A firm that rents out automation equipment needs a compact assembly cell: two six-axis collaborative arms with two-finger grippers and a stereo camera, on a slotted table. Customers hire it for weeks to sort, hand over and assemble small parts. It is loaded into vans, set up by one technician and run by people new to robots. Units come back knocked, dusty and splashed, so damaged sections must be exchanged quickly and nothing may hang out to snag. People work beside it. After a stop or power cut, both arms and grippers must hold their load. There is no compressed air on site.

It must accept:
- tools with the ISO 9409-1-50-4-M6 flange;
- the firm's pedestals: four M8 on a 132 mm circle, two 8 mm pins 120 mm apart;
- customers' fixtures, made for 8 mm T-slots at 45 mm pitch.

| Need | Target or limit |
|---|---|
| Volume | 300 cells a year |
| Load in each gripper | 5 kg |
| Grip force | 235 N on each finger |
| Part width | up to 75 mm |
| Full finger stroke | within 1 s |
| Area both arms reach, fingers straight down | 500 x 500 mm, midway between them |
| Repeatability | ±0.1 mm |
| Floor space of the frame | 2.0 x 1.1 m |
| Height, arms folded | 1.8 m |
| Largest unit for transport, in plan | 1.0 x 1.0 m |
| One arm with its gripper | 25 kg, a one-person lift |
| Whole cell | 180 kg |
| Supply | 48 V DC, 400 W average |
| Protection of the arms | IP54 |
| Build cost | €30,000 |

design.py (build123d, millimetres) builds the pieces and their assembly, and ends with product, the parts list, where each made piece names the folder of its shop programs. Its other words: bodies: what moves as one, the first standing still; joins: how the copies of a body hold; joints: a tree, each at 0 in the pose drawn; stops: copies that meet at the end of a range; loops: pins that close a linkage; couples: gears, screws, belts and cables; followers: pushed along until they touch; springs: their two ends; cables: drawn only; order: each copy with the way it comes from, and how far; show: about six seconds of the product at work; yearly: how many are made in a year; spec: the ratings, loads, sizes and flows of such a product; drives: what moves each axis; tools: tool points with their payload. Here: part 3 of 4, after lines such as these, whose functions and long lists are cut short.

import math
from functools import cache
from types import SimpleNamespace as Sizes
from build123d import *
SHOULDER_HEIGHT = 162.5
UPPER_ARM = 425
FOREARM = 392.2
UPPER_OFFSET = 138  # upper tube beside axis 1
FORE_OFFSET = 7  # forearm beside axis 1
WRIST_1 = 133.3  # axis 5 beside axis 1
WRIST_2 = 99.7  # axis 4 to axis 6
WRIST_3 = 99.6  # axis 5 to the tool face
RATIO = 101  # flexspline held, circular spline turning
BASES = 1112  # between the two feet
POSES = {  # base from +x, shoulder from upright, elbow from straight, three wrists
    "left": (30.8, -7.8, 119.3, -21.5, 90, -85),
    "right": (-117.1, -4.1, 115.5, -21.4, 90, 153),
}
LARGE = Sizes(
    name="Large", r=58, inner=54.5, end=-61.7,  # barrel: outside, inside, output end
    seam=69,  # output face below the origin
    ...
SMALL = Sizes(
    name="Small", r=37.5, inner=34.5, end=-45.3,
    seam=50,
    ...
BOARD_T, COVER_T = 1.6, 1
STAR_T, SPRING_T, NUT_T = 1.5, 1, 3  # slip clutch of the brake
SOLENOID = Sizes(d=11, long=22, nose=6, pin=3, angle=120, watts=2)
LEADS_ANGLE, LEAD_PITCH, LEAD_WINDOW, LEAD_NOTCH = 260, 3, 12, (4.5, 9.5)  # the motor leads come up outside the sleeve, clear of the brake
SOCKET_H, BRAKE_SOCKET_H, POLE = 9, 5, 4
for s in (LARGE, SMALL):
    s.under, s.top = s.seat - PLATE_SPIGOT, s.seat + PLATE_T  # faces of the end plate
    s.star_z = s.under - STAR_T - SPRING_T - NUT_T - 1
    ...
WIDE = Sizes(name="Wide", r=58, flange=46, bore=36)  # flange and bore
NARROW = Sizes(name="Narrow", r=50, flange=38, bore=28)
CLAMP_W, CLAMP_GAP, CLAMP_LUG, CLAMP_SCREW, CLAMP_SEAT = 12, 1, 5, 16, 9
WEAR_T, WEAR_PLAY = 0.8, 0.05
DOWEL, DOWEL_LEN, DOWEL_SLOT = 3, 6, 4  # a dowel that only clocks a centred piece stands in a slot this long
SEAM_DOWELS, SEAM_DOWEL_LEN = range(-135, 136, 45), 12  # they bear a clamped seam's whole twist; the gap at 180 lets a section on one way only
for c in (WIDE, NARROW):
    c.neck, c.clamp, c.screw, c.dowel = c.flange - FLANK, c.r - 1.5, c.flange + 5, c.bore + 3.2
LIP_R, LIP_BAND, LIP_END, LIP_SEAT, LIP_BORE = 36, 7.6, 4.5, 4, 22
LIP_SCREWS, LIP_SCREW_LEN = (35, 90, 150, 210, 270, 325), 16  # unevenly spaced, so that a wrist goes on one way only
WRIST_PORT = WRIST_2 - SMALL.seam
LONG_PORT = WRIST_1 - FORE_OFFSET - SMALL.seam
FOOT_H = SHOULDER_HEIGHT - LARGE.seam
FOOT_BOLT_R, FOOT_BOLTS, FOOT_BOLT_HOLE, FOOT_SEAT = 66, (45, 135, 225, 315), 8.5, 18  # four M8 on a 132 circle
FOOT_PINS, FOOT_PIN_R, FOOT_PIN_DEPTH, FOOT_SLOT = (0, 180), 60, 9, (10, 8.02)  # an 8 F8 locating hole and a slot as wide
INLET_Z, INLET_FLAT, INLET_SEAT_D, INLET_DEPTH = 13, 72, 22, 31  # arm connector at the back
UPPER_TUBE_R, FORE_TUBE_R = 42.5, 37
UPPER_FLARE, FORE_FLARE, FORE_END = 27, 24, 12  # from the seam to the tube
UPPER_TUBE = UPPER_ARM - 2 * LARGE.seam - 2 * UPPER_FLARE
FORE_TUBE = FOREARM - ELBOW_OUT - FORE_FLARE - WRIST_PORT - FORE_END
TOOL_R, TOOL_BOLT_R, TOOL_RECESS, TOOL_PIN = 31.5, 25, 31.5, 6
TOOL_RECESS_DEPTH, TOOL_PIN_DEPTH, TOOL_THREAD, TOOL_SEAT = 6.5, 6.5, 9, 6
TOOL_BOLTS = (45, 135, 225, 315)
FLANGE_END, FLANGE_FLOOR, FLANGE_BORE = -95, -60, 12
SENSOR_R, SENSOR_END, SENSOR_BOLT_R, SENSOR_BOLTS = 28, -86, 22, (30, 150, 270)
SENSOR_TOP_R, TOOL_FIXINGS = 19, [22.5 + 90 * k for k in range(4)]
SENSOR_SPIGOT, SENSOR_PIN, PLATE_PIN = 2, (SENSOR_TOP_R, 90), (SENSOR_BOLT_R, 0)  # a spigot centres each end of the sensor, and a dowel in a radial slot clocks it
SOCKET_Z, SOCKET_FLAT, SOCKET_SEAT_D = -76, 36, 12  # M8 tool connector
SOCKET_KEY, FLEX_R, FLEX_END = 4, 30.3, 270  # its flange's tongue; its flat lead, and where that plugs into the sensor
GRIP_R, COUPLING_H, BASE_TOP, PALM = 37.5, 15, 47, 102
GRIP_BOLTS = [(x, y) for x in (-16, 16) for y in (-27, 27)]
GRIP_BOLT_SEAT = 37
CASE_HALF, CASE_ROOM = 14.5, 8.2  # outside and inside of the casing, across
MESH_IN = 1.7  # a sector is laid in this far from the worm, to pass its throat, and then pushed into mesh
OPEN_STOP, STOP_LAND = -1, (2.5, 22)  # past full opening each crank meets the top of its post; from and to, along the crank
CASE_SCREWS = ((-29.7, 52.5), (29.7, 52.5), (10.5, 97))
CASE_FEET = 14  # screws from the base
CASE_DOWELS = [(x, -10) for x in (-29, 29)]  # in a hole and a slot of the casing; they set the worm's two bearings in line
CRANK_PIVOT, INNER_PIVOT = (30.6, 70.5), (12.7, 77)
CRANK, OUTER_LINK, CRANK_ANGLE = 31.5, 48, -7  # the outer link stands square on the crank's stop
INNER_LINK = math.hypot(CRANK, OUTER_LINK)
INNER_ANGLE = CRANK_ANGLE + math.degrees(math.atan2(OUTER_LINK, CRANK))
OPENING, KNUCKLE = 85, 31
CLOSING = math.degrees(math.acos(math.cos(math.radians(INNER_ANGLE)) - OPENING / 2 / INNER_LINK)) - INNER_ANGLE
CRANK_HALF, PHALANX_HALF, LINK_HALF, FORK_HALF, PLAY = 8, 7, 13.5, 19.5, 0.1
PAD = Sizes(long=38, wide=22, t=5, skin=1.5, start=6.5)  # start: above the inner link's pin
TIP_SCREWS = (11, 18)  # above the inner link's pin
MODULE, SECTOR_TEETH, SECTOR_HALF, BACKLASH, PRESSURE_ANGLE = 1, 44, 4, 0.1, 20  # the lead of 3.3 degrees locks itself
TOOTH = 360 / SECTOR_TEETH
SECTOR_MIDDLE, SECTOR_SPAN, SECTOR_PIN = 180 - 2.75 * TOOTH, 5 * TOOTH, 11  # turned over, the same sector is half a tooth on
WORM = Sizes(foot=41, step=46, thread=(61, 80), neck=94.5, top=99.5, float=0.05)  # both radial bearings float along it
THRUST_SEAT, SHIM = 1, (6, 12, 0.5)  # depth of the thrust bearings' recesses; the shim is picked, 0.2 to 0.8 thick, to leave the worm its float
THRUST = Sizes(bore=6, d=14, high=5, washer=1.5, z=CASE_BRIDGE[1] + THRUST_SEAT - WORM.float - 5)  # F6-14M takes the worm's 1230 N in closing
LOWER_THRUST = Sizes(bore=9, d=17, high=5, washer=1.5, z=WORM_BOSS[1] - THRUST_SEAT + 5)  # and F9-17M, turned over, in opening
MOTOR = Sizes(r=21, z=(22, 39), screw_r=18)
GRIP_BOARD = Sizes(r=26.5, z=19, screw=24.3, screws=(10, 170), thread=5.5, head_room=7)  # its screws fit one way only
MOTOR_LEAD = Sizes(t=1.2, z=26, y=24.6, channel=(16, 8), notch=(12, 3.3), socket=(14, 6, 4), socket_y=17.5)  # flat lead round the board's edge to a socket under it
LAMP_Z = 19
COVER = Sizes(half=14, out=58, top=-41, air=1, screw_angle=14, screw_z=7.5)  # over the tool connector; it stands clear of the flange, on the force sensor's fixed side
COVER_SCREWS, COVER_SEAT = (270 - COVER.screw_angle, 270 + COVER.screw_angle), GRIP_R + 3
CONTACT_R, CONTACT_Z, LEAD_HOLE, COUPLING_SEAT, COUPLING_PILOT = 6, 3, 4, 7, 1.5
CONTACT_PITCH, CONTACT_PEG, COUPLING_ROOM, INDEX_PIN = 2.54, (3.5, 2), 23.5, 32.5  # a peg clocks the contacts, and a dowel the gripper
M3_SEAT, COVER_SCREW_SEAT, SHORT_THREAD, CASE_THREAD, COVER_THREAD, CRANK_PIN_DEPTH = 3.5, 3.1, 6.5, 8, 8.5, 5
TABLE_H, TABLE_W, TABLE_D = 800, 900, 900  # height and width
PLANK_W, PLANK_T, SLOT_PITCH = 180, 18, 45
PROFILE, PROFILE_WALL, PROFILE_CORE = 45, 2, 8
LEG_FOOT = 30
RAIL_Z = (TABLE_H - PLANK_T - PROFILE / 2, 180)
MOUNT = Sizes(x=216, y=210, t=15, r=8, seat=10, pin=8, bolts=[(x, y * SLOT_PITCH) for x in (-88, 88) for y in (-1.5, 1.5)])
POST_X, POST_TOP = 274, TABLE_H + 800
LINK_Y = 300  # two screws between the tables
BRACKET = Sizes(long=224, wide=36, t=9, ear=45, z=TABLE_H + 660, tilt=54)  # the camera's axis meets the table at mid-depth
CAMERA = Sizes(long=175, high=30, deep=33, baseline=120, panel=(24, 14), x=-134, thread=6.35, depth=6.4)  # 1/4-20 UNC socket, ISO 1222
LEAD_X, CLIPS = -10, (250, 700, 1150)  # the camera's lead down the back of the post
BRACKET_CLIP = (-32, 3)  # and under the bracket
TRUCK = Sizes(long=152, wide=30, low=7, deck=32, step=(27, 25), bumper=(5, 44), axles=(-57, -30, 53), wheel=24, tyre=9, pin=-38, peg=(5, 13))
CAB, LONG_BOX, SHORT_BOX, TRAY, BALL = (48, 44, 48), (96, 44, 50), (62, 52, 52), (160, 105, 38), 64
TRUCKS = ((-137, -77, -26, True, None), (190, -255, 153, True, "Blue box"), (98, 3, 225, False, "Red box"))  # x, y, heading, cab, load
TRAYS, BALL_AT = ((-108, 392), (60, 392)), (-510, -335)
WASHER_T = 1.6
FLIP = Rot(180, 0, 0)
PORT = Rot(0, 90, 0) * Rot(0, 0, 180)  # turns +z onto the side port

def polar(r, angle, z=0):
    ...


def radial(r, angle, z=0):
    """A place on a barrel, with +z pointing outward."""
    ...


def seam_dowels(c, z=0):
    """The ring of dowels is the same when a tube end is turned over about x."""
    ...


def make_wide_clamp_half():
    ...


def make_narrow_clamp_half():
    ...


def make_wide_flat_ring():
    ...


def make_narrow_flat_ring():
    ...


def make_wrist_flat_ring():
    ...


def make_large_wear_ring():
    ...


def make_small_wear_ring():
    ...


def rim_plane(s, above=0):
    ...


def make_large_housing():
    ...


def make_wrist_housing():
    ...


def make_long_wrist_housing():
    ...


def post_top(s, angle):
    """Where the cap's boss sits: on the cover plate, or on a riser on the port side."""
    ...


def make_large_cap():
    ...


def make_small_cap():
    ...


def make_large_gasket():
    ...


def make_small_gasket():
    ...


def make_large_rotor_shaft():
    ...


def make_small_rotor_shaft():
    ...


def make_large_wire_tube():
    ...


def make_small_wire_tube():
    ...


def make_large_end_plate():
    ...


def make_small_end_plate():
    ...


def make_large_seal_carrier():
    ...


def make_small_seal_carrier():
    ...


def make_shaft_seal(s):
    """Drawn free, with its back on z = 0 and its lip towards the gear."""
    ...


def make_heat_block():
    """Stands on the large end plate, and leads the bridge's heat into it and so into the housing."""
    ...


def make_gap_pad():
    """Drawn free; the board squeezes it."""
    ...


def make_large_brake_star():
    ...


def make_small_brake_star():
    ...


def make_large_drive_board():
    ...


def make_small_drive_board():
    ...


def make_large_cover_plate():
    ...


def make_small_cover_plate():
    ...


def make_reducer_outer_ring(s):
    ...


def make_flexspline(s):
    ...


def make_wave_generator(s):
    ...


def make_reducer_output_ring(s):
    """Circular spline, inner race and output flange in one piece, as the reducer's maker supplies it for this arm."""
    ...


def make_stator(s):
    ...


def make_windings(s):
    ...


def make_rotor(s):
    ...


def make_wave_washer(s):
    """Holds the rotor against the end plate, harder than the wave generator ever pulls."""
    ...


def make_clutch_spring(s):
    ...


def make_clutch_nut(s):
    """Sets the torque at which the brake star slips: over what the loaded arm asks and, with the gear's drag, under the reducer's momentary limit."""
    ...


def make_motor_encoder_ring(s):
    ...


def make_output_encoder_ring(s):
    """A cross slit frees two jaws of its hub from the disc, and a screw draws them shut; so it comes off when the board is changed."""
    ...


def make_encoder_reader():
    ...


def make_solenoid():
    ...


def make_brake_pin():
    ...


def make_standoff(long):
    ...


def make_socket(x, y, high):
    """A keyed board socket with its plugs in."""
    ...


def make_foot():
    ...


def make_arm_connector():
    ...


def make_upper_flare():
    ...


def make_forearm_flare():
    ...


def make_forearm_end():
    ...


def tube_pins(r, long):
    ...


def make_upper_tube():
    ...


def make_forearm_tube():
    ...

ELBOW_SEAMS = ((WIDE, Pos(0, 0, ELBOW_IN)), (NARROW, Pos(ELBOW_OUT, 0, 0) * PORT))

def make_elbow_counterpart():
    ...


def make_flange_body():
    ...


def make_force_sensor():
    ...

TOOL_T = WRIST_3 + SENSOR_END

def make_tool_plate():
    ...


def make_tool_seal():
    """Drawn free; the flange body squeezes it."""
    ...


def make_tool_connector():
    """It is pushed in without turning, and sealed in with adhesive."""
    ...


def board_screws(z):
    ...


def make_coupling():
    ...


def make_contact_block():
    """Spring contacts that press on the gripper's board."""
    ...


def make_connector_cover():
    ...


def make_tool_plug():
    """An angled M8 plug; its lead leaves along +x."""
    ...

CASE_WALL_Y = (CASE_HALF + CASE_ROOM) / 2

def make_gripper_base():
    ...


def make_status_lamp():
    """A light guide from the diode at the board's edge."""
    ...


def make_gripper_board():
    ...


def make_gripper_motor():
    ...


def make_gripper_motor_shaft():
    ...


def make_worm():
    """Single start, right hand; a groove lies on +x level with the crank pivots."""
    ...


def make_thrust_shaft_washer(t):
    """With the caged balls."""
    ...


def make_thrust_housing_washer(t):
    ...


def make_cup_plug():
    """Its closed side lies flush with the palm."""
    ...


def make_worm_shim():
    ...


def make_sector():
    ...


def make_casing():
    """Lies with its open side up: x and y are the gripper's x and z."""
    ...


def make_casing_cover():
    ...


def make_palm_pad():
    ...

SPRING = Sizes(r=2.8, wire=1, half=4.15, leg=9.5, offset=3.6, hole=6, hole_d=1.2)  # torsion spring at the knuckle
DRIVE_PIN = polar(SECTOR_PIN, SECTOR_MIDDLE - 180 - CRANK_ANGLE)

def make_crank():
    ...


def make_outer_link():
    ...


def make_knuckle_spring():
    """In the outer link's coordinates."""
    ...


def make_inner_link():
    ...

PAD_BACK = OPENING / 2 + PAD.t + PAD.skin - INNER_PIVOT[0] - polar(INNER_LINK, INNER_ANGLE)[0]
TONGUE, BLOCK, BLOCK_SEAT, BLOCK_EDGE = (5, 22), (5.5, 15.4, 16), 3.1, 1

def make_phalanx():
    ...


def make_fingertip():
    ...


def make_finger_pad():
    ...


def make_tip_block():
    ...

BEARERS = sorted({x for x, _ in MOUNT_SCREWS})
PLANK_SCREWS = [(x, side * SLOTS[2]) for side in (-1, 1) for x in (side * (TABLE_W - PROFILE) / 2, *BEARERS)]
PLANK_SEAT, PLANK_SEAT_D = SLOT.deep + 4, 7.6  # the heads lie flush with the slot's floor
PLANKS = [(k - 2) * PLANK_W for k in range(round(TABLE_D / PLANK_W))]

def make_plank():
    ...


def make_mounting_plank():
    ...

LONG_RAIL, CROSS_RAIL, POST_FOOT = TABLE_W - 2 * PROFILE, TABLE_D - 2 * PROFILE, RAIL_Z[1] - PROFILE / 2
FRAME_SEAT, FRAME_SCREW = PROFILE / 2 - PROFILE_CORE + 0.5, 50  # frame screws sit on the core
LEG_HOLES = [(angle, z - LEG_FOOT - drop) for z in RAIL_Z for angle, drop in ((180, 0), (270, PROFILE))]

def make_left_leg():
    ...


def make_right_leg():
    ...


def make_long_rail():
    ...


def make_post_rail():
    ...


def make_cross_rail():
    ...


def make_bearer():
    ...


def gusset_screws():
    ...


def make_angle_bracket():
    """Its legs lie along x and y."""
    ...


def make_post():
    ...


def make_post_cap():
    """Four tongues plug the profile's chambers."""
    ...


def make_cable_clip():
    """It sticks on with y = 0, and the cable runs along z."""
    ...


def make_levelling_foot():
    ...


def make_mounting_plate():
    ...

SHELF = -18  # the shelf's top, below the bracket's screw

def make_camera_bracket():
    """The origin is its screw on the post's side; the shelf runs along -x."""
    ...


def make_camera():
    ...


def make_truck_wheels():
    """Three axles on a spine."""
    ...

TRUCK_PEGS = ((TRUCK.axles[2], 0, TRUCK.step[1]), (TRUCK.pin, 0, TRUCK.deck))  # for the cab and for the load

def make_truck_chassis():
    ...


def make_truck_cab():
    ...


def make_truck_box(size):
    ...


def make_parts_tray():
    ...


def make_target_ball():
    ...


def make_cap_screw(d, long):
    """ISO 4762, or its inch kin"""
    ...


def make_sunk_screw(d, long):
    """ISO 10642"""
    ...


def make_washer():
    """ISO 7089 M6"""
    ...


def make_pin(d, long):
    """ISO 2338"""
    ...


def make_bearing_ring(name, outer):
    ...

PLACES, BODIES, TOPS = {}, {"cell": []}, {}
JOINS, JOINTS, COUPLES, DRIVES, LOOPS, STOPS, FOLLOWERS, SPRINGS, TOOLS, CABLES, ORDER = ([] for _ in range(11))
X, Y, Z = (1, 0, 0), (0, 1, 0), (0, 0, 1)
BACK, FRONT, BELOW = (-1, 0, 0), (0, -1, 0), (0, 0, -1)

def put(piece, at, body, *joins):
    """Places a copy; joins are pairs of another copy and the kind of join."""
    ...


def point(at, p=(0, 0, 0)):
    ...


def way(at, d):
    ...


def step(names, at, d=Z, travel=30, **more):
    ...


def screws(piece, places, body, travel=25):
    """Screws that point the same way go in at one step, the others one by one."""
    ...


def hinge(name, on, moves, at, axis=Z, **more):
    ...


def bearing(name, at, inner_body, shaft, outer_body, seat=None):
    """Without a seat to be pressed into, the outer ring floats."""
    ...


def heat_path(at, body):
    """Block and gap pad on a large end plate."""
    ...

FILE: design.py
def module(s, kind, name, at, body, output_at, output_body, child, angle):
    """One joint, built aside. at and body are the housing's; child says that the housing is the side that moves."""
    n, rotor_body = s.name, f"{name} rotor"
    up = lambda z, p=(0, 0): at * Pos(p[0], p[1], z)
    case = put(kind, at, body)
    stator = put(f"{n} stator", at, body, (case, "glue"))
    windings = put(f"{n} windings", at, body)
    outer, flex, output = put(f"{n} reducer outer ring", at, body), put(f"{n} flexspline", at, body), put(f"{n} reducer output ring", output_at, output_body)
    shaft = put(f"{n} rotor shaft", at, rotor_body)
    cam = put(f"{n} wave generator", at, rotor_body, (shaft, "press"))
    rotor = put(f"{n} rotor", at, rotor_body, (shaft, "glue"))
    carrier = put(f"{n} seal carrier", at, body, (case, "press"))
    star = put(f"{n} brake star", up(s.star_z), rotor_body)  # turns with the rotor, but slips at 165 N m of the joint, or 31 in the wrists
    spring = put(f"{n} clutch spring", up(s.star_z + STAR_T), rotor_body)
    nut = put(f"{n} clutch nut", up(s.star_z + STAR_T + SPRING_T), rotor_body)
    plate = put(f"{n} end plate", at, body)
    coil = up(s.top, polar(s.solenoid_r, SOLENOID.angle))
    posts = [polar(s.post_r, a) for a in s.posts]
    board = put(f"{n} drive board", up(s.board), body)
    tube = put(f"{n} wire tube", output_at, output_body, (output, "glue"))
    on_board, under_board, (px, py) = s.board + BOARD_T, up(s.board) * FLIP, s.sockets
    soldered = lambda piece, place: put(piece, place, body, (board, "solder"))
    housed = [
        {"put": [case]},
        step([stator, windings], at, BELOW, 70),
        {"group": f"{name} seal", "steps": [{"put": [carrier]}, step(put(f"{n} shaft seal", up(s.baffle), body, (carrier, "press")), at, BELOW, 10)]},
        step(f"@{name} seal", at, BELOW, 50)]
    steps = [  # the joint is built up on its shaft, so that the anvil bears the shaft's end and no press goes through a bearing's balls
        {"put": [shaft]}, step(rotor, at, BELOW, 70), step(star, at), step(spring, at), step(nut, at, Z, 40),
        {"group": f"{name} end plate", "steps": [{"put": [plate]}, step(bearing(s.bearing_name, up(s.under), rotor_body, shaft, body, plate), at, BELOW, 15), *(heat_path(at, body) if s is LARGE else [])]},
        step(f"@{name} end plate", at, Z, 30),
        {"group": f"{name} housing", "steps": housed},
        step(f"@{name} housing", at, BELOW, 130),
        *screws(f"Standoff M3x{s.standoffs[0]}", [up(s.top, p) for p in posts], body, 60),
        step([outer, flex, output, cam], at, BELOW, 40),
        *screws(f"Reducer screw M{s.bolt}x{s.bolt_len}", [up(s.ring_face, polar(s.bolt_r, a)) * FLIP for a in s.bolt_angles], body, 45),
        step(bearing(s.bearing_name, up(s.front), rotor_body, shaft, output_body), at, BELOW),
        step(put(f"{n} wave washer", up(s.tube_stop), output_body), at, BELOW),
        step(tube, at, BELOW, 120),
        step([put("Brake solenoid", coil, body), put("Brake pin", coil, body)], at, Z, 60),
        step(put(f"{n} motor encoder ring", up(s.motor_ring), rotor_body, (shaft, "glue")), at, Z, 50),
        {"group": f"{name} board", "steps": [
            {"put": [board]},
            step([soldered("Power socket", up(on_board, (px, -py))), soldered("Bus socket", up(on_board, (px, py))), soldered("Brake socket", up(on_board, brake_socket(s))),
                  soldered("Motor socket", at * Rot(0, 0, LEADS_ANGLE) * Pos(s.plug_r, 0, on_board)),
                  *[soldered("Encoder reader", up(on_board, (side * (s.encoder_r - 2), 0))) for side in (-1, 1)]], at, Z, 15),  # the mean of two opposite heads is blind to the ring's sway
            step(soldered("Encoder reader", under_board * Pos(s.encoder_r - 2, 0)), at, BELOW, 15)]},
        step(f"@{name} board", at, Z, 50),
        *screws(f"Standoff M3x{s.standoffs[1]}", [up(on_board, p) for p in posts], body, 50),
        step(put(f"{n} output encoder ring", output_at * Pos(0, 0, s.output_ring), output_body, (tube, "clamp")), at),
    ]
    lid = put(f"{n} cap", at, body)
    closing = [step(put(f"{n} gasket", at * Location(rim_plane(s)), body, (case, "glue")), at, Z, 60)]
    if s.riser:  # two risers hold the cover plate
        steps += [step(put(f"{n} cover plate", up(s.cover), body), at), *screws(f"Standoff M3x{s.riser}", [up(s.cover + COVER_T, p) for p in posts if p[0] > 0], body)]
        closing.append(step(lid, at, Z, 60))
    else:  # it is bonded to the cap's three bosses, and goes on and off with the cap
        closing += [{"group": f"{name} cap", "steps": [{"put": [lid]}, step(put(f"{n} cover plate", up(s.cover), body, (lid, "glue")), at, BELOW, 45)]}, step(f"@{name} cap", at, Z, 60)]
    closing += screws(f"Screw M3x{s.cap_screw}", [up(post_top(s, a) + s.cap_floor, p) for a, p in zip(s.posts, posts)], body)
    hinge(name, *((output_body, body) if child else (body, output_body)), at, range=[-360 - angle, 360 - angle])  # the controller keeps the links off the table and off each other
    hinge(rotor_body, body, rotor_body, at)
    COUPLES.append({"follows": rotor_body, "drive": name, "ratio": -RATIO if child else RATIO, "between": [cam, flex if child else output], "unit": True})
    DRIVES.append({"joint": name, "by": [stator, rotor], "speed": 180, "brake": True, **({"rated": 108, "peak": 150} if s is LARGE else {"rated": 11, "peak": 28})})
    joint = Sizes(s=s, at=at, body=body, case=case, output=output, group={"group": name, "steps": steps}, housed=housed, closing=closing)
    own_leads(joint)
    return joint


def clamped(c, seam, body, port, mate, moving, group, port_steps=None):
    """Dowels and wear ring first; then the group, the clamp halves and their screws; the flat ring last.
    Where the group brings the port, the dowels go in among port_steps, and the wear ring waits on the mate's collar."""
    first, side = [], BELOW if port_steps else Z
    (port_steps or first).append(step([put(f"Dowel {DOWEL}x{SEAM_DOWEL_LEN}", seam * Pos(p), body, (port, "press")) for p in seam_dowels(c, -SEAM_DOWEL_LEN / 2)], seam, Z, 10))
    if moving:
        first.append(step(put("Large wear ring", seam * Pos(0, 0, LARGE.seam + LARGE.end - WEAR_PLAY - WEAR_T), body), seam, side, 15))
    halves = [seam * Rot(0, 0, a) for a in (0, 180)]
    names = [put(f"{c.name} clamp half", at, body, (port, "clamp"), (mate, "clamp")) for at in halves]
    steps = [step(name, at, Y, 70) for name, at in zip(names, halves)]
    steps += screws(f"Screw M5x{CLAMP_SCREW}", [at * Location((c.screw, CLAMP_LUG, 0), (-90, 0, 0)) for at in halves], body, 80)
    return [*first, group, step(f"@{group['group']}", seam, side, 20), *steps, {"put": [put(f"{c.name} flat ring", seam * Pos(0, 0, -0.2 * moving), body)], "in_place": "opened"}]  # it waits on the housing and is slid over


def screwed(seam, body, port, moving, group):
    """The wear ring is laid on the lip, and the group shuts it in; then six radial screws and the flat ring."""
    wear = step(put("Small wear ring", seam * Pos(0, 0, SMALL.seam + SMALL.end - WEAR_PLAY - WEAR_T if moving else LIP_BAND / 2), body), seam, Z, 10)
    steps = screws(f"Sunk screw M3x{LIP_SCREW_LEN}", [seam * radial(LIP_R, a) for a in LIP_SCREWS], body)
    return [wear, group, step(f"@{group['group']}", seam, Z, 20), *steps, {"put": [put("Wrist flat ring", seam, body, (port, "press"))], "in_place": "opened"}]


# ---- Wires. A run is a list of (body, frame, point, heading).
CORES = (("red rubber", -1), ("black rubber", 0), ("white rubber", 1))  # 48 V, return, and the twisted bus pair with the stop line as one wire


def brake_socket(s):
    return polar(s.solenoid_r + 2, SOLENOID.angle + math.degrees(15 / s.solenoid_r))


def cable(d, finish, run):
    CABLES.append({"d": d, "finish": finish, "through": [[body, point(at, p), way(at, heading)] for body, at, p, heading in run]})


def backward(run):
    return [(body, at, p, tuple(-v for v in heading)) for body, at, p, heading in run[::-1]]


def arch(j, a, b):
    """A half circle up from a and down again over b."""
    z, r = max(a[2], b[2]), math.dist(a[:2], b[:2]) / 2
    run = [(a, Z)] + ([((a[0], a[1], z), Z)] if z - a[2] > 1 else [])
    run += [(((a[0] + b[0]) / 2, (a[1] + b[1]) / 2, z + r), (b[0] - a[0], b[1] - a[1], 0)), ((b[0], b[1], z), BELOW)]
    return [(j.body, j.at, p, heading) for p, heading in run + ([(b, BELOW)] if z - b[2] > 1 else [])]


def pole(s, k, column):
    px, py = s.sockets
    return (px + column * POLE / 2, py if k == 1 else -py + (k + 0.5) * POLE, s.board + BOARD_T + SOCKET_H)


def down_the_tube(j, k):
    s = j.s
    return arch(j, pole(s, k, -1), (0, k * (s.wire + 0.4), s.output_ring - 4))


def out_of_the_port(j, k):
    s, y, bend = j.s, k * (j.s.wire + 0.4), 4 * j.s.wire
    return [*arch(j, pole(s, k, 1), (s.drop, y, bend)), (j.body, j.at, (s.drop + bend, y, 0), X)]


def own_leads(j):
    """The motor's leads leave by the sleeve's window, under the brake star, and rise past the edges of end plate and board to the plug."""
    s, bend = j.s, 3.3 * j.s.lead
    edge, low, plug = s.board_r - 2.8, s.stack[1] + 1.6 + s.lead / 2, s.board + BOARD_T + 6
    run = [((s.throat_r - 1.3, low), X), ((edge - bend, low), X), ((edge, low + bend), Z), ((edge, plug - bend), Z), ((edge - bend, plug), BACK), ((s.plug_r + POLE / 2, plug), BACK)]
    for k, colour in zip((-1, 0, 1), ("blue", "brown", "yellow")):
        cable(s.lead, f"{colour} rubber", [(j.body, j.at * Rot(0, 0, LEADS_ANGLE), (r, LEAD_PITCH * k, z), heading) for (r, z), heading in run])
    x, y, _ = polar(s.solenoid_r, SOLENOID.angle)
    cable(1.4, "black rubber", arch(j, (x, y, s.top + SOLENOID.long), (*brake_socket(s)[:2], s.board + BOARD_T + BRAKE_SOCKET_H)))


def link_wires(d, first, between, last):
    for finish, k in CORES:
        cable(d, finish, first(k) + between(k) + backward(last(k)))

def gripper(side, at, body):
    """at: the tool face."""
    up = lambda z, x=0, y=0: at * Pos(x, y, z)
    flat, worm_body = at * Rot(90, 0, 0) * Rot(0, 180, 0), f"{side} worm"  # the casing's coordinates, with its cover on +y
    base, case, cover = put("Gripper base", at, body), put("Casing", flat, body), put("Casing cover", flat, body)
    worm, motor = put("Worm", at, worm_body), put("Gripper motor", at, body)
    shaft = put("Gripper motor shaft", at, worm_body)
    feet = lambda y: screws("Screw M3x10", [up(MOTOR.z[1] + M3_SEAT, x, y) * FLIP for x in (-CASE_FEET, CASE_FEET)], body, 40)
    thrust = lambda name, place: step([put(f"{name} shaft washer", place, worm_body, (worm, "press")), put(f"{name} housing washer", place, body)], place, Z, 20)
    dowels = step([put(f"Dowel {DOWEL}x{DOWEL_LEN}", up(BASE_TOP - DOWEL_LEN / 2, x, y), body, (base, "press")) for x, y in CASE_DOWELS], at, Z, 10)
    steps = [  # the gear is built up on its worm, one of whose ends stands free for the anvil as each bearing goes on
        {"put": [worm]}, thrust("Lower thrust", up(LOWER_THRUST.z) * FLIP),
        {"group": f"{side} gripper base", "steps": [{"put": [base]}, dowels]}, step(f"@{side} gripper base", at, BELOW, 20), step(bearing("688", up(WORM.foot), worm_body, worm, body), at, BELOW, 35),
        step(put("Worm shim", up(THRUST.z - SHIM[2]), worm_body), at, Z, 20), thrust("Thrust", up(THRUST.z)),
        step(case, at, Z, 60), *feet(-CASE_WALL_Y), step(bearing("685", up(WORM.neck), worm_body, worm, body), at, Z, 15)]
    later, drive = [], f"{side} grip"
    hinge(worm_body, body, worm_body, at)
    for k, turn in enumerate((0, 180)):
        plane, finger = at * Rot(0, 0, turn) * Rot(90, 0, 0), f"{side} finger {k + 1}"
        toward = (0, 0, 2 * k - 1)  # the open side of the casing
        pivot, inner_at = plane * Pos(*CRANK_PIVOT), plane * Pos(*INNER_PIVOT) * Rot(0, 0, INNER_ANGLE)
        crank_at = pivot * Rot(0, 0, CRANK_ANGLE)
        outer_at = crank_at * Pos(CRANK, 0) * Rot(0, 0, 90)
        tip_at = inner_at * Pos(INNER_LINK, 0) * Rot(0, 0, -INNER_ANGLE)
        pad_at = tip_at * Pos(PAD_BACK, PAD.start) * Rot(0, 90, 0) * Rot(0, 0, 90)
        bodies = [f"{finger} {part}" for part in ("crank", "outer link", "tip", "inner link")]
        crank, outer, tip, inner = (put(piece, place, b) for piece, place, b in zip(("Crank", "Outer link", "Phalanx", "Inner link"), (crank_at, outer_at, tip_at, inner_at), bodies))
        sector = put("Sector", pivot * Rot(0, 0, SECTOR_MIDDLE) * Rot(180 * k, 0, 0) * Rot(0, 0, -TOOTH / 4), bodies[0])
        spring, fingertip = put("Knuckle spring", outer_at, bodies[1]), put("Fingertip", pad_at, bodies[2])
        pin = lambda place, b, host: step(put("Pin 4x26", place * Pos(0, 0, -13), b, (host, "press")), place, Z, 30)
        steps += [
            {"group": finger, "steps": [
                {"put": [outer]}, step(spring, outer_at, BACK, 15), step(crank, crank_at, BACK, 20), pin(outer_at, bodies[1], outer), step(sector, crank_at, BACK, 30),
                step(put("Pin 3x16", crank_at * Pos(*DRIVE_PIN[:2], -CRANK_HALF), bodies[0], (crank, "press"), (sector, "press")), plane, Z, 20)]},
            {"put": [f"@{finger}"], "path": [[MESH_IN * v for v in way(plane, X)], [35 * v for v in way(plane, toward)]]},
            step(put("Pin 5x26", pivot * Rot(180 * (1 - k), 0, 0) * Pos(0, 0, -CASE_ROOM - CRANK_PIN_DEPTH), body, (case, "press")), plane, toward, 30)]
        later += [
            step(inner, inner_at, X, 45),
            *[step(put("Pin 4x10", inner_at * Rot(a, 0, 0) * Pos(0, 0, FORK_HALF - 10), body, (host, "press")), inner_at * Rot(a, 0, 0), Z, 15) for a, host in zip((0, 180), (case, cover) if k == 0 else (cover, case))],
            step(tip, tip_at, Y, 25), pin(inner_at * Pos(INNER_LINK, 0), bodies[3], inner), pin(outer_at * Pos(OUTER_LINK, 0), bodies[1], outer),
            step(fingertip, tip_at, BACK, 10), step(put("Tip block", pad_at * Pos(0, 0, TONGUE[0]), bodies[2]), tip_at, X, 20),
            *screws("Screw M3x12", [pad_at * Pos(y - PAD.start, 0, TONGUE[0] + BLOCK[0] - BLOCK_SEAT) for y in TIP_SCREWS], bodies[2]),
            step(put("Finger pad", pad_at * Pos(0, 0, -PAD.t - PAD.skin), bodies[2], (fingertip, "glue")), tip_at, BACK, 10)]
        crank_joint = drive if k == 0 else f"{finger} crank"
        hinge(crank_joint, body, bodies[0], pivot, range=[OPEN_STOP, round(CLOSING, 1) - 0.1])
        STOPS.append({"joint": crank_joint, "at": OPEN_STOP, "between": [crank, case]})
        hinge(f"{finger} knuckle", bodies[0], bodies[1], outer_at, range=[-KNUCKLE, 0], after={drive: 35})  # a part that holds the inner link back curls the tip some 45 degrees
        hinge(f"{finger} heel", bodies[1], bodies[2], outer_at * Pos(OUTER_LINK, 0))
        hinge(f"{finger} inner link", body, bodies[3], inner_at)
        LOOPS.append({"between": [bodies[3], bodies[2]], "at": point(tip_at), "axis": way(plane, Z)})
        STOPS.append({"joint": f"{finger} knuckle", "at": 0, "between": [outer, crank]})
        FOLLOWERS.append({"joint": f"{finger} knuckle", "between": [outer, crank], "toward": 1})
        SPRINGS.append({"copy": spring, "from": [bodies[1], point(outer_at, (SPRING.leg, -SPRING.r, -SPRING.offset))], "to": [bodies[0], point(outer_at, (-SPRING.r, SPRING.leg, SPRING.offset))]})
        COUPLES.append({"follows": worm_body, "drive": drive, "ratio": SECTOR_TEETH, "between": [worm, sector]} if k == 0 else {"follows": crank_joint, "drive": worm_body, "ratio": 1 / SECTOR_TEETH, "between": [sector, worm]})
    board = put("Gripper board", up(GRIP_BOARD.z), body)
    socket = put("Gripper socket", up(GRIP_BOARD.z, 0, MOTOR_LEAD.socket_y) * FLIP, body, (board, "solder"))
    steps += [step(cover, at, Y, 20), *screws("Screw M3x10", [flat * Pos(x, y, CASE_HALF - COVER_SCREW_SEAT) for x, y in CASE_SCREWS], body), *feet(CASE_WALL_Y)]
    whole = [
        {"put": [motor, shaft]}, {"group": f"{side} worm gear", "steps": steps}, step(f"@{side} worm gear", at, Z, 45),
        *screws("Screw M3x10", [up(BASE_TOP - M3_SEAT, 0, y) for y in (-MOTOR.screw_r, MOTOR.screw_r)], body, 70), step(put("Cup plug", up(PALM), body, (case, "press")), at, Z, 10),
        {"group": f"{side} gripper board", "steps": [{"put": [board]}, step(socket, at, BELOW, 10)]}, step(f"@{side} gripper board", at, BELOW, 10),
        *screws("Screw M2.5x6", [at * Pos(p) * FLIP for p in board_screws(GRIP_BOARD.z)], body),
        step(put("Status lamp", at * radial(GRIP_R, 270, LAMP_Z), body, (base, "glue")), at, FRONT, 15),
        step(put("Palm pad", up(PALM), body, (case, "glue")), at, Z, 10), *later]
    coupling = put("Coupling", at, body)
    socket_z = -WRIST_3 - SOCKET_Z
    plug = put("Tool plug", at * radial(SOCKET_FLAT, 270, socket_z) * Rot(0, 0, 180), body)
    lead_y = -SOCKET_FLAT - 10.5
    cable(3, "black rubber", [(body, at, (0, lead_y, socket_z + 14), Z), (body, at, (0, lead_y, COVER.screw_z - 11), Z), (body, at, (0, lead_y + 11, COVER.screw_z), Y), (body, at, (0, -CONTACT_R, COVER.screw_z), Y)])
    m, bend, plugged = MOTOR_LEAD, 3 * MOTOR_LEAD.t, GRIP_BOARD.z - MOTOR_LEAD.socket[2] / 2
    run = [((MOTOR.r, m.z), Y), ((m.y, m.z - bend), BELOW), ((m.y, plugged + bend), BELOW), ((m.y - bend, plugged), FRONT), ((m.socket_y + m.socket[1] / 2, plugged), FRONT)]
    cable(m.t, "black rubber", [(body, at, (0, y, z), heading) for (y, z), heading in run])  # a flat lead: three phases and four encoder cores
    # both cranks together: 1.8 N m x 44 x 0.35 for the worm, or 235 N on each pad; the motor could close the unloaded fingers at this speed,
    # but the controller holds them to 55 and 1.4 A until they stand still at the part's width
    DRIVES.append({"joint": drive, "by": [motor, shaft], "rated": 12, "peak": 27, "speed": 80})
    TOOLS.append({"on": base, "at": point(at, (0, 0, 145)), "payload_kg": 5})
    return [
        {"group": f"{side} coupling", "steps": [{"put": [coupling]}, step(put(f"Dowel {DOWEL}x{DOWEL_LEN}", up(COUPLING_H - DOWEL_LEN / 2, INDEX_PIN), body, (coupling, "press")), at, Z, 10)]},
        step(f"@{side} coupling", at, Z, 15), *screws("Screw M6x14", [up(COUPLING_SEAT, *polar(TOOL_BOLT_R, a)[:2]) for a in TOOL_BOLTS], body),
        step(put("Contact block", at, body, (coupling, "glue")), at, Z, 20), step(plug, at, FRONT, 15),
        step(put("Connector cover", at, body), at, FRONT, 20), *screws("Screw M3x10", [at * radial(COVER_SEAT, a, COVER.screw_z) for a in COVER_SCREWS], body),
        {"group": f"{side} gripper", "steps": whole}, step(f"@{side} gripper", at, Z, 15),
        {"put": [put("Screw M5x30", up(GRIP_BOLT_SEAT, x, y), body) for x, y in GRIP_BOLTS], "path": [[170 * v for v in way(at, Z)], [0, -TABLE_D, 0]]}]


def arm(side, base):
    q = POSES[side]
    names = [f"{side} {axis}" for axis in ("base", "shoulder", "elbow", "wrist 1", "wrist 2", "wrist 3")]
    link = ["cell", *(f"{side} {part}" for part in ("base link", "upper arm", "forearm", "wrist 1 link", "wrist 2 link", "tool"))]
    port = lambda at, long: at * Pos(long, 0, 0) * PORT
    # each housing's place, and the seams between them
    foot_seam = base * Pos(0, 0, FOOT_H)
    at1 = base * Pos(0, 0, SHOULDER_HEIGHT) * Rot(0, 0, q[0])
    at2 = port(at1, UPPER_OFFSET) * Rot(0, 0, q[1])
    at3 = at2 * Pos(UPPER_ARM, 0, 0) * Rot(0, 0, 180)
    elbow = at2 * Pos(UPPER_ARM, 0, FORE_OFFSET - UPPER_OFFSET) * Rot(0, 0, q[2])
    at4 = elbow * Pos(FOREARM, 0, 0) * Rot(0, 180, 0)
    at5 = at4 * Pos(0, 0, FORE_OFFSET - WRIST_1) * Rot(0, 0, -q[3]) * PORT.inverse()
    at6 = at5 * Pos(0, 0, -WRIST_2) * Rot(0, 0, q[4]) * PORT.inverse()
    flange = at6 * Rot(0, 0, q[5])
    tool = flange * Pos(0, 0, -WRIST_3) * FLIP
    seam2, seam3, seam4 = port(at1, LARGE.seam), elbow * ELBOW_SEAMS[0][1], port(at4, WRIST_PORT)
    seam5, seam6, seam7 = port(at5, LONG_PORT), port(at6, WRIST_PORT), flange * Pos(0, 0, -SMALL.seam)
    low, high, fore = port(at2, LARGE.seam), port(at3, LARGE.seam), elbow * ELBOW_SEAMS[1][1]
    large, small = Pos(0, 0, LARGE.seam), Pos(0, 0, SMALL.seam)

    j1 = module(LARGE, "Large housing", names[0], at1, link[1], foot_seam * large, link[0], True, q[0])
    j2 = module(LARGE, "Large housing", names[1], at2, link[2], seam2 * large, link[1], True, q[1])
    j3 = module(LARGE, "Large housing", names[2], at3, link[2], seam3 * large, link[3], False, q[2])
    j4 = module(SMALL, "Wrist housing", names[3], at4, link[3], seam5 * small, link[4], False, -q[3])
    j5 = module(SMALL, "Long wrist housing", names[4], at5, link[4], seam6 * small, link[5], False, q[4])
    j6 = module(SMALL, "Wrist housing", names[5], at6, link[5], flange, link[6], False, q[5])

    plate, foot = put("Mounting plate", base, "cell"), put("Foot", base, "cell")
    inlet = base * radial(INLET_FLAT, 90, INLET_Z)
    upper = put("Upper tube", low * Pos(0, 0, UPPER_FLARE), link[2])
    flares = [put("Upper flare", at * FLIP, link[2], (upper, "glue")) for at in (low, high)]
    bend = put("Elbow counterpart", elbow, link[3])
    forearm = put("Forearm tube", fore * Pos(0, 0, FORE_FLARE), link[3])
    ends = [put("Forearm flare", fore * FLIP, link[3], (forearm, "glue")), put("Forearm end", seam4 * FLIP, link[3], (forearm, "glue"))]
    body, face = put("Flange body", flange, link[6]), put("Tool plate", tool, link[6])
    socket = put("Tool connector", flange * radial(SOCKET_FLAT, 90, SOCKET_Z), link[6], (body, "glue"))

    steps = [
        step(plate, base), *screws("Screw M8x50", [base * Pos(x, y, -MOUNT.seat) for x, y in MOUNT.bolts], "cell", 70),
        step([put("Dowel 8x16", base * Pos(polar(FOOT_PIN_R, a, -MOUNT.pin)), "cell", (plate, "press")) for a in FOOT_PINS], base),
        step(foot, base), step(put("Arm connector", inlet, "cell"), inlet), *screws("Screw M8x30", [base * Pos(polar(FOOT_BOLT_R, a, FOOT_SEAT)) for a in FOOT_BOLTS], "cell", 100)]

    def pinned(tube, r, long, at, body):
        """The cross pins go in before the bond sets."""
        return [step(put(f"Dowel {DOWEL}x{DOWEL_LEN}", at * pin * Pos(0, 0, -DOWEL_LEN), body, (tube, "press")), at * pin, Z, 10) for pin in tube_pins(r, long)]

    steps += clamped(WIDE, foot_seam, link[0], foot, j1.output, True, j1.group)
    steps += clamped(WIDE, seam2, link[1], j1.case, j2.output, True, j2.group)
    bonded = [{"put": [upper]}, step(flares[0], low, BELOW), step(flares[1], high, BELOW), *pinned(upper, UPPER_TUBE_R, UPPER_TUBE, low * Pos(0, 0, UPPER_FLARE), link[2])]
    steps += clamped(WIDE, low, link[2], j2.case, flares[0], False, {"group": f"{side} upper tube", "steps": bonded})
    steps += clamped(WIDE, high, link[2], j3.case, flares[1], False, j3.group, j3.housed)
    counterpart = [{"put": [bend]}]
    steps += clamped(WIDE, seam3, link[3], bend, j3.output, True, {"group": f"{side} counterpart", "steps": counterpart}, counterpart)
    bonded = [{"put": [forearm]}, step(ends[0], fore, BELOW), step(ends[1], seam4, BELOW), *pinned(forearm, FORE_TUBE_R, FORE_TUBE, fore * Pos(0, 0, FORE_FLARE), link[3])]
    dowel = lambda at, p, host: step(put(f"Dowel {DOWEL}x{DOWEL_LEN}", at * Pos(p) * Pos(0, 0, -DOWEL_LEN / 2), link[6], (host, "press")), at, BELOW, 45)
    sensing = [  # the connector's lead is plugged into the sensor outside, and lies round it as the sensor goes in
        {"put": [body]}, dowel(flange, polar(*SENSOR_PIN, FLANGE_FLOOR), body), step(socket, flange, Y, 15), step(put("Force sensor", flange, link[6]), flange, BELOW, 45),
        *screws("Sunk screw M4x12", [flange * Pos(polar(SENSOR_TOP_R, a, -SMALL.seam - LIP_SEAT)) for a in SENSOR_BOLTS], link[6]),
        {"group": f"{side} tool plate", "steps": [{"put": [face]}, dowel(tool, polar(*PLATE_PIN, -TOOL_T), face), {"put": [put("Tool seal", tool, link[6])], "in_place": "opened"}]},
        step(f"@{side} tool plate", tool, Z, 20),
        *screws("Screw M4x12", [tool * Pos(polar(SENSOR_BOLT_R, a, TOOL_SEAT - TOOL_T)) for a in TOOL_FIXINGS], link[6]),
        step(put("Dowel 6x12", tool * Pos(polar(TOOL_BOLT_R, 90, -TOOL_PIN_DEPTH)), link[6], (face, "press")), tool, Z, 15)]
    lower_arm = [  # built aside from the tool flange up, so that no wear ring is carried loose
        *sensing, *screwed(seam7, link[6], body, True, j6.group), *screwed(seam6, link[5], j6.case, True, j5.group), *screwed(seam5, link[4], j5.case, True, j4.group),
        *screwed(seam4, link[3], j4.case, False, {"group": f"{side} forearm tube", "steps": bonded})]
    steps += clamped(NARROW, fore, link[3], bend, ends[0], False, {"group": f"{side} lower arm", "steps": lower_arm})
    for joint in (j1, j2, j3, j4, j5, j6):
        steps += joint.closing
    fitting = gripper(side, tool, link[6])

    # the wires, hop by hop from the foot to the tool flange; each set is fed through as its joint goes on
    tube, side_port = (lambda j: lambda k: down_the_tube(j, k)), (lambda j: lambda k: out_of_the_port(j, k))
    across = lambda b, at, z, heading, d: lambda k: [(b, at, (0, k * (d + 0.4), z), heading)]
    big, thin = LARGE.wire, SMALL.wire
    link_wires(big, lambda k: [("cell", base, (k * 3, INLET_FLAT - 12, INLET_Z), FRONT), ("cell", base, (k * 3, 0, 65), Z)], across("cell", foot_seam, 3, Z, big), tube(j1))
    link_wires(big, side_port(j1), across(link[1], seam2, 3, Z, big), tube(j2))
    link_wires(big, side_port(j2), lambda k: across(link[2], low, 40, Z, -big - 0.8)(k) + across(link[2], high, 40, BELOW, -big - 0.8)(k), side_port(j3))
    link_wires(thin, tube(j3), lambda k: across(link[3], seam3, 3, BELOW, big)(k) + across(link[3], fore, 0, Z, thin)(k) + across(link[3], seam4, 40, BELOW, -thin - 0.8)(k), side_port(j4))
    link_wires(thin, tube(j4), across(link[4], seam5, -1, BELOW, -thin - 0.8), side_port(j5))
    link_wires(thin, tube(j5), across(link[5], seam6, -1, BELOW, -thin - 0.8), side_port(j6))
    link_wires(thin, tube(j6), across(link[6], seam7, -1, BELOW, thin), across(link[6], flange, FLANGE_FLOOR - 2, Z, thin))
    round_it = [(polar(FLEX_R, a, SOCKET_Z + 3 * (a > 100)), polar(1, a + 90)) for a in (94, *range(120, FLEX_END - 10, 30), FLEX_END - 4)]
    flex = [(polar(TOOL_R + 1, 90, SOCKET_Z), FRONT), *round_it, (polar(SENSOR_R, FLEX_END, SOCKET_Z + 3), polar(-1, FLEX_END)), (polar(SENSOR_R - 1.5, FLEX_END, SOCKET_Z + 3), polar(-1, FLEX_END))]
    cable(0.5, "brown plastic", [(link[6], flange, p, heading) for p, heading in flex])
    return steps + fitting


def table(side, x):
    """One table, built aside; x is its middle."""
    at, dx, dy = Pos(x, 0, 0), (TABLE_W - PROFILE) / 2, (TABLE_D - PROFILE) / 2
    legs, bolts, steps = {}, [], []
    for sx in (-1, 1):
        for sy in (-1, 1):
            place = at * Pos(sx * dx, sy * dy, LEG_FOOT) * Rot(0, 0, 0 if sx < 0 else 180)
            hand = sx * sy
            legs[sx, sy] = put("Left leg" if hand > 0 else "Right leg", place, "cell")
            bolts += [place * radial(PROFILE / 2 - FRAME_SEAT, hand * angle, z) for angle, z in LEG_HOLES]
    long = lambda sy: [put("Post rail" if side == "right" and sy > 0 else "Long rail", at * Pos(-LONG_RAIL / 2, sy * dy, z) * Rot(0, 90, 0) * Rot(0, 0, 90 * sy), "cell") for z in RAIL_Z]
    cross = lambda sx: [put("Cross rail", at * Rot(0, 0, 0 if sx < 0 else 180) * Pos(-dx, CROSS_RAIL / 2, z) * Rot(90, 0, 0), "cell") for z in RAIL_Z]
    steps += [{"put": [legs[-1, -1]]}, step(long(-1), at, X), step(legs[1, -1], at, X), step(cross(-1) + cross(1), at, Y), step([legs[-1, 1], legs[1, 1]], at, Y), step(long(1), at, Y, 60)]
    steps += screws(f"Screw M8x{FRAME_SCREW}", bolts, "cell", 80)
    steps.append(step([put("Levelling foot", at * Pos(sx * dx, sy * dy, 0), "cell") for sx, sy in legs], at, BELOW))
    turn = Rot(0, 0, 0 if side == "left" else 180)
    for bearer_x, about in zip(BEARERS, (0, 180)):  # its brackets stand on its -x side
        bearer = at * turn * Pos(bearer_x, 0, RAIL_Z[0]) * Rot(0, 0, about)
        corners = [bearer * Pos(-PROFILE / 2, end * CROSS_RAIL / 2, 0) * Rot(0, 0, 135 + 45 * end) for end in (-1, 1)]
        steps += [step(put("Bearer", bearer * Pos(0, CROSS_RAIL / 2, 0) * Rot(90, 0, 0), "cell"), at, Z, 100), step([put("Angle bracket", corner, "cell") for corner in corners], at, Z, 50)]
        steps += [{"put": [put("Screw M8x35", seat, "cell")], "path": [[65 * v for v in way(seat, Z)], [0, 0, 150]]} for seat in (corner * place for corner in corners for place in gusset_screws())]
    planks = [at * Pos(0, y, TABLE_H) * turn for y in PLANKS]
    TOPS[side] = [put("Plank" if y else "Mounting plank", place, "cell") for y, place in zip(PLANKS, planks)]
    steps += [step(plank, at) for plank in TOPS[side]]
    steps += screws("Screw M4x30", [place * Pos(*p, -PLANK_SEAT) for place in planks for p in PLANK_SCREWS], "cell", 50)
    return steps


def workpieces():
    under = lambda x, y: TOPS["right" if x > 0 else "left"][int((y + TABLE_D / 2) // PLANK_W)]
    for x, y, heading, has_cab, load in TRUCKS:
        at = Pos(x, y, TABLE_H) * Rot(0, 0, heading)
        chassis = put("Truck chassis", at, "cell")
        planks = {under(*point(at, (axle, side * (TRUCK.wide + TRUCK.tyre) / 2, 0))[:2]) for axle in TRUCK.axles for side in (1, -1)}
        ORDER.append(step([chassis, put("Truck wheels", at, "cell", *[(plank, "rests") for plank in sorted(planks)])], at))
        for piece, place in zip(("Truck cab" if has_cab else None, load), TRUCK_PEGS):
            if piece:
                ORDER.append(step(put(piece, at * Pos(place), "cell", (chassis, "rests")), at))
    for piece, (x, y) in (*[("Parts tray", place) for place in TRAYS], ("Target ball", BALL_AT)):
        ORDER.append(step(put(piece, Pos(x, y, TABLE_H), "cell", (under(x, y), "rests")), Pos(0, 0, 0)))


def lay_out():
    world = Pos(0, 0, 0)
    ORDER.extend([*table("left", -TABLE_W / 2), {"group": "right table", "steps": table("right", TABLE_W / 2)}, step("@right table", world, X)])
    ORDER.extend(screws("Screw M8x60", [Rot(0, 0, a) * Pos(PROFILE - FRAME_SEAT, -LINK_Y, RAIL_Z[0] - PROFILE) * Rot(0, 90, 0) for a in (0, 180)], "cell", 80))
    arms = [arm(side, Pos(x, 0, TABLE_H + MOUNT.t)) for side, x in (("left", -BASES / 2), ("right", BASES / 2))]
    ORDER.extend(arms[0] + arms[1])
    post = Pos(POST_X, (TABLE_D + PROFILE) / 2, POST_FOOT)
    bracket = post * Pos(-PROFILE / 2, 0, BRACKET.z - POST_FOOT) * Rot(BRACKET.tilt, 0, 0)
    camera, upright = bracket * Pos(CAMERA.x, 0, SHELF), put("Post", post, "cell")
    clip, holder = bracket * Pos(*BRACKET_CLIP, SHELF - BRACKET.t) * Rot(0, 90, 0) * Rot(0, 0, -90), put("Camera bracket", bracket, "cell")
    washed = lambda screw, at: [step(put("Washer M6", at, "cell"), at, Z, 10), *screws(screw, [at * Pos(0, 0, WASHER_T)], "cell", 45)]
    ORDER.extend([
        step(upright, world, Y), step(put("Post cap", post * Pos(0, 0, POST_TOP - POST_FOOT), "cell", (upright, "press")), world),
        step([put("Cable clip", post * Pos(LEAD_X, PROFILE / 2, z), "cell", (upright, "glue")) for z in CLIPS], world, Y),
        *screws("Screw M8x60", [post * radial(PROFILE / 2 - FRAME_SEAT, 90, z - POST_FOOT) for z in RAIL_Z], "cell", 80),
        step(holder, world, BACK), *washed("Screw M6x35", bracket * radial(BRACKET.t, 180)),
        step(put("Cable clip", clip, "cell", (holder, "glue")), clip, Y, 15),
        step(put("Stereo camera", camera, "cell"), bracket), *washed("Camera screw", camera * Pos(0, 0, -BRACKET.t) * FLIP)])
    cable(4, "black rubber", [("cell", camera, (45, CAMERA.deep / 2, CAMERA.high / 2), Y), ("cell", camera, (60, 36, 1), (1, 0, -1)), ("cell", camera, (75, 19, -BRACKET.t - 3.3), FRONT),
                              *[("cell", clip, (0, 3.3, z), Z) for z in (-12, 8)],
                              *[("cell", post, (LEAD_X, PROFILE / 2 + 3.3, z), BELOW) for z in (BRACKET.z - POST_FOOT - 52, 60)]])


lay_out()
workpieces()


def copies(piece, shape):
    return [at * shape for at in PLACES[piece]]


if __name__ == "__main__":
    assembly = Compound(children=[
        *copies("Left leg", make_left_leg()),  # Left leg
        *copies("Right leg", make_right_leg()),  # Right leg
        *copies("Long rail", make_long_rail()),  # Long rail
        *copies("Cross rail", make_cross_rail()),  # Cross rail
        *copies("Levelling foot", make_levelling_foot()),  # Levelling foot
        *copies("Plank", make_plank()),  # Plank
        *copies("Mounting plank", make_mounting_plank()),  # Mounting plank
        *copies("Bearer", make_bearer()),  # Bearer
        *copies("Angle bracket", make_angle_bracket()),  # Angle bracket
        *copies("Post rail", make_post_rail()),  # Post rail
        *copies("Large housing", make_large_housing()),  # Large housing
        *copies("Large stator", make_stator(LARGE)),  # Large stator
        *copies("Large windings", make_windings(LARGE)),  # Large windings
        *copies("Large reducer outer ring", make_reducer_outer_ring(LARGE)),  # Large reducer outer ring
        *copies("Large flexspline", make_flexspline(LARGE)),  # Large flexspline
        *copies("Large reducer output ring", make_reducer_output_ring(LARGE)),  # Large reducer output ring
        *copies("Large rotor shaft", make_large_rotor_shaft()),  # Large rotor shaft
        *copies("Large wave generator", make_wave_generator(LARGE)),  # Large wave generator
        *copies("Large rotor", make_rotor(LARGE)),  # Large rotor
        *copies("Large brake star", make_large_brake_star()),  # Large brake star
        *copies("Large clutch spring", make_clutch_spring(LARGE)),  # Large clutch spring
        *copies("Large clutch nut", make_clutch_nut(LARGE)),  # Large clutch nut
        *copies("Large end plate", make_large_end_plate()),  # Large end plate
        *copies("Large drive board", make_large_drive_board()),  # Large drive board
        *copies("Large wire tube", make_large_wire_tube()),  # Large wire tube
        *copies("Large seal carrier", make_large_seal_carrier()),  # Large seal carrier
        *copies("Large shaft seal", make_shaft_seal(LARGE)),  # Large shaft seal
        *copies("Heat block", make_heat_block()),  # Heat block
        *copies("Gap pad", make_gap_pad()),  # Gap pad
        *copies("Brake solenoid", make_solenoid()),  # Brake solenoid
        *copies("Brake pin", make_brake_pin()),  # Brake pin
        *copies("Large wave washer", make_wave_washer(LARGE)),  # Large wave washer
        *copies("Large motor encoder ring", make_motor_encoder_ring(LARGE)),  # Large motor encoder ring
        *copies("Power socket", make_socket(2 * POLE, 2 * POLE, SOCKET_H)),  # Power socket
        *copies("Bus socket", make_socket(2 * POLE, POLE, SOCKET_H)),  # Bus socket
        *copies("Brake socket", make_socket(5, 3.5, BRAKE_SOCKET_H)),  # Brake socket
        *copies("Motor socket", make_socket(POLE, 10, SOCKET_H)),  # Motor socket
        *copies("Encoder reader", make_encoder_reader()),  # Encoder reader
        *copies("Large output encoder ring", make_output_encoder_ring(LARGE)),  # Large output encoder ring
        *copies("Large cover plate", make_large_cover_plate()),  # Large cover plate
        *copies("Large gasket", make_large_gasket()),  # Large gasket
        *copies("Large cap", make_large_cap()),  # Large cap
        *copies("Wrist housing", make_wrist_housing()),  # Wrist housing
        *copies("Small stator", make_stator(SMALL)),  # Small stator
        *copies("Small windings", make_windings(SMALL)),  # Small windings
        *copies("Small reducer outer ring", make_reducer_outer_ring(SMALL)),  # Small reducer outer ring
        *copies("Small flexspline", make_flexspline(SMALL)),  # Small flexspline
        *copies("Small reducer output ring", make_reducer_output_ring(SMALL)),  # Small reducer output ring
        *copies("Small rotor shaft", make_small_rotor_shaft()),  # Small rotor shaft
        *copies("Small wave generator", make_wave_generator(SMALL)),  # Small wave generator
        *copies("Small rotor", make_rotor(SMALL)),  # Small rotor
        *copies("Small brake star", make_small_brake_star()),  # Small brake star
        *copies("Small clutch spring", make_clutch_spring(SMALL)),  # Small clutch spring
        *copies("Small clutch nut", make_clutch_nut(SMALL)),  # Small clutch nut
        *copies("Small end plate", make_small_end_plate()),  # Small end plate
        *copies("Small drive board", make_small_drive_board()),  # Small drive board
        *copies("Small wire tube", make_small_wire_tube()),  # Small wire tube
        *copies("Small seal carrier", make_small_seal_carrier()),  # Small seal carrier
        *copies("Small shaft seal", make_shaft_seal(SMALL)),  # Small shaft seal
        *copies("Small wave washer", make_wave_washer(SMALL)),  # Small wave washer
        *copies("Small motor encoder ring", make_motor_encoder_ring(SMALL)),  # Small motor encoder ring
        *copies("Small output encoder ring", make_output_encoder_ring(SMALL)),  # Small output encoder ring
        *copies("Small cover plate", make_small_cover_plate()),  # Small cover plate
        *copies("Small gasket", make_small_gasket()),  # Small gasket
        *copies("Small cap", make_small_cap()),  # Small cap
        *copies("Long wrist housing", make_long_wrist_housing()),  # Long wrist housing
        *copies("Mounting plate", make_mounting_plate()),  # Mounting plate
        *copies("Foot", make_foot()),  # Foot
        *copies("Upper tube", make_upper_tube()),  # Upper tube
        *copies("Upper flare", make_upper_flare()),  # Upper flare
        *copies("Elbow counterpart", make_elbow_counterpart()),  # Elbow counterpart
        *copies("Forearm tube", make_forearm_tube()),  # Forearm tube
        *copies("Forearm flare", make_forearm_flare()),  # Forearm flare
        *copies("Forearm end", make_forearm_end()),  # Forearm end
        *copies("Flange body", make_flange_body()),  # Flange body
        *copies("Tool plate", make_tool_plate()),  # Tool plate
        *copies("Tool connector", make_tool_connector()),  # Tool connector
        *copies("Arm connector", make_arm_connector()),  # Arm connector
        *copies("Large wear ring", make_large_wear_ring()),  # Large wear ring
        *copies("Wide clamp half", make_wide_clamp_half()),  # Wide clamp half
        *copies("Wide flat ring", make_wide_flat_ring()),  # Wide flat ring
        *copies("Narrow clamp half", make_narrow_clamp_half()),  # Narrow clamp half
        *copies("Narrow flat ring", make_narrow_flat_ring()),  # Narrow flat ring
        *copies("Small wear ring", make_small_wear_ring()),  # Small wear ring
        *copies("Wrist flat ring", make_wrist_flat_ring()),  # Wrist flat ring
        *copies("Force sensor", make_force_sensor()),  # Force sensor
        *copies("Tool seal", make_tool_seal()),  # Tool seal
        *copies("Gripper base", make_gripper_base()),  # Gripper base
        *copies("Casing", make_casing()),  # Casing
        *copies("Casing cover", make_casing_cover()),  # Casing cover
        *copies("Worm", make_worm()),  # Worm
        *copies("Gripper motor", make_gripper_motor()),  # Gripper motor
        *copies("Gripper motor shaft", make_gripper_motor_shaft()),  # Gripper motor shaft

        *copies("Thrust shaft washer", make_thrust_shaft_washer(THRUST)),  # Thrust shaft washer
        *copies("Thrust housing washer", make_thrust_housing_washer(THRUST)),  # Thrust housing washer
        *copies("Lower thrust shaft washer", make_thrust_shaft_washer(LOWER_THRUST)),  # Lower thrust shaft washer
        *copies("Lower thrust housing washer", make_thrust_housing_washer(LOWER_THRUST)),  # Lower thrust housing washer
        *copies("Worm shim", make_worm_shim()),  # Worm shim
        *copies("Cup plug", make_cup_plug()),  # Cup plug
        *copies("Gripper socket", make_socket(*MOTOR_LEAD.socket)),  # Gripper socket
        *copies("Crank", make_crank()),  # Crank
        *copies("Outer link", make_outer_link()),  # Outer link
        *copies("Phalanx", make_phalanx()),  # Phalanx
        *copies("Inner link", make_inner_link()),  # Inner link
        *copies("Sector", make_sector()),  # Sector
        *copies("Knuckle spring", make_knuckle_spring()),  # Knuckle spring
        *copies("Fingertip", make_fingertip()),  # Fingertip
        *copies("Tip block", make_tip_block()),  # Tip block
        *copies("Finger pad", make_finger_pad()),  # Finger pad
        *copies("Gripper board", make_gripper_board()),  # Gripper board
        *copies("Status lamp", make_status_lamp()),  # Status lamp
        *copies("Palm pad", make_palm_pad()),  # Palm pad
        *copies("Coupling", make_coupling()),  # Coupling
        *copies("Tool plug", make_tool_plug()),  # Tool plug
        *copies("Contact block", make_contact_block()),  # Contact block
        *copies("Connector cover", make_connector_cover()),  # Connector cover
        *copies("Post", make_post()),  # Post
        *copies("Post cap", make_post_cap()),  # Post cap
        *copies("Cable clip", make_cable_clip()),  # Cable clip
        *copies("Camera bracket", make_camera_bracket()),  # Camera bracket
        *copies("Stereo camera", make_camera()),  # Stereo camera
        *copies("Camera screw", make_cap_screw(CAMERA.thread, 15.9)),  # Camera screw
        *copies("Truck chassis", make_truck_chassis()),  # Truck chassis
        *copies("Truck wheels", make_truck_wheels()),  # Truck wheels
        *copies("Truck cab", make_truck_cab()),  # Truck cab
        *copies("Blue box", make_truck_box(LONG_BOX)),  # Blue box
        *copies("Red box", make_truck_box(SHORT_BOX)),  # Red box
        *copies("Parts tray", make_parts_tray()),  # Parts tray
        *copies("Target ball", make_target_ball()),  # Target ball
        *copies("Bearing 6802 inner ring", make_bearing_ring("6802", outer=False)),  # Bearing 6802 inner ring
        *copies("Bearing 6802 outer ring", make_bearing_ring("6802", outer=True)),  # Bearing 6802 outer ring
        *copies("Bearing 6805 inner ring", make_bearing_ring("6805", outer=False)),  # Bearing 6805 inner ring
        *copies("Bearing 6805 outer ring", make_bearing_ring("6805", outer=True)),  # Bearing 6805 outer ring
        *copies("Bearing 685 inner ring", make_bearing_ring("685", outer=False)),  # Bearing 685 inner ring
        *copies("Bearing 685 outer ring", make_bearing_ring("685", outer=True)),  # Bearing 685 outer ring
        *copies("Bearing 688 inner ring", make_bearing_ring("688", outer=False)),  # Bearing 688 inner ring
        *copies("Bearing 688 outer ring", make_bearing_ring("688", outer=True)),  # Bearing 688 outer ring
        *copies("Dowel 3x12", make_pin(3, 12)),  # Dowel 3x12
        *copies("Dowel 3x6", make_pin(3, 6)),  # Dowel 3x6
        *copies("Dowel 6x12", make_pin(6, 12)),  # Dowel 6x12
        *copies("Dowel 8x16", make_pin(8, 16)),  # Dowel 8x16
        *copies("Pin 3x16", make_pin(3, 16)),  # Pin 3x16
        *copies("Pin 4x10", make_pin(4, 10)),  # Pin 4x10
        *copies("Pin 4x26", make_pin(4, 26)),  # Pin 4x26
        *copies("Pin 5x26", make_pin(5, 26)),  # Pin 5x26
        *copies("Reducer screw M3x20", make_cap_screw(3, 20)),  # Reducer screw M3x20
        *copies("Reducer screw M4x30", make_cap_screw(4, 30)),  # Reducer screw M4x30
        *copies("Screw M2.5x6", make_cap_screw(2.5, 6)),  # Screw M2.5x6
        *copies("Screw M3x10", make_cap_screw(3, 10)),  # Screw M3x10
        *copies("Screw M3x12", make_cap_screw(3, 12)),  # Screw M3x12
        *copies("Screw M3x6", make_cap_screw(3, 6)),  # Screw M3x6
        *copies("Screw M4x12", make_cap_screw(4, 12)),  # Screw M4x12
        *copies("Screw M4x30", make_cap_screw(4, 30)),  # Screw M4x30
        *copies("Screw M5x16", make_cap_screw(5, 16)),  # Screw M5x16
        *copies("Screw M5x30", make_cap_screw(5, 30)),  # Screw M5x30
        *copies("Screw M6x14", make_cap_screw(6, 14)),  # Screw M6x14
        *copies("Screw M6x35", make_cap_screw(6, 35)),  # Screw M6x35
        *copies("Screw M8x30", make_cap_screw(8, 30)),  # Screw M8x30
        *copies("Screw M8x35", make_cap_screw(8, 35)),  # Screw M8x35
        *copies("Screw M8x50", make_cap_screw(8, 50)),  # Screw M8x50
        *copies("Screw M8x60", make_cap_screw(8, 60)),  # Screw M8x60
        *copies("Standoff M3x10", make_standoff(10)),  # Standoff M3x10
        *copies("Standoff M3x12", make_standoff(12)),  # Standoff M3x12
        *copies("Standoff M3x15", make_standoff(15)),  # Standoff M3x15
        *copies("Standoff M3x25", make_standoff(25)),  # Standoff M3x25
        *copies("Sunk screw M3x16", make_sunk_screw(3, 16)),  # Sunk screw M3x16
        *copies("Sunk screw M4x12", make_sunk_screw(4, 12)),  # Sunk screw M4x12
        *copies("Washer M6", make_washer()),  # Washer M6
    ])


def made(names, material, finish, **more):
    return {name: {"folder": name.lower().replace(" ", "_"), "material": material, "finish": finish, **more} for name in names}


def unit(name, material, finish, grams, **more):
    return {"bought": name, "material": material, "finish": finish, "grams": grams, **more}
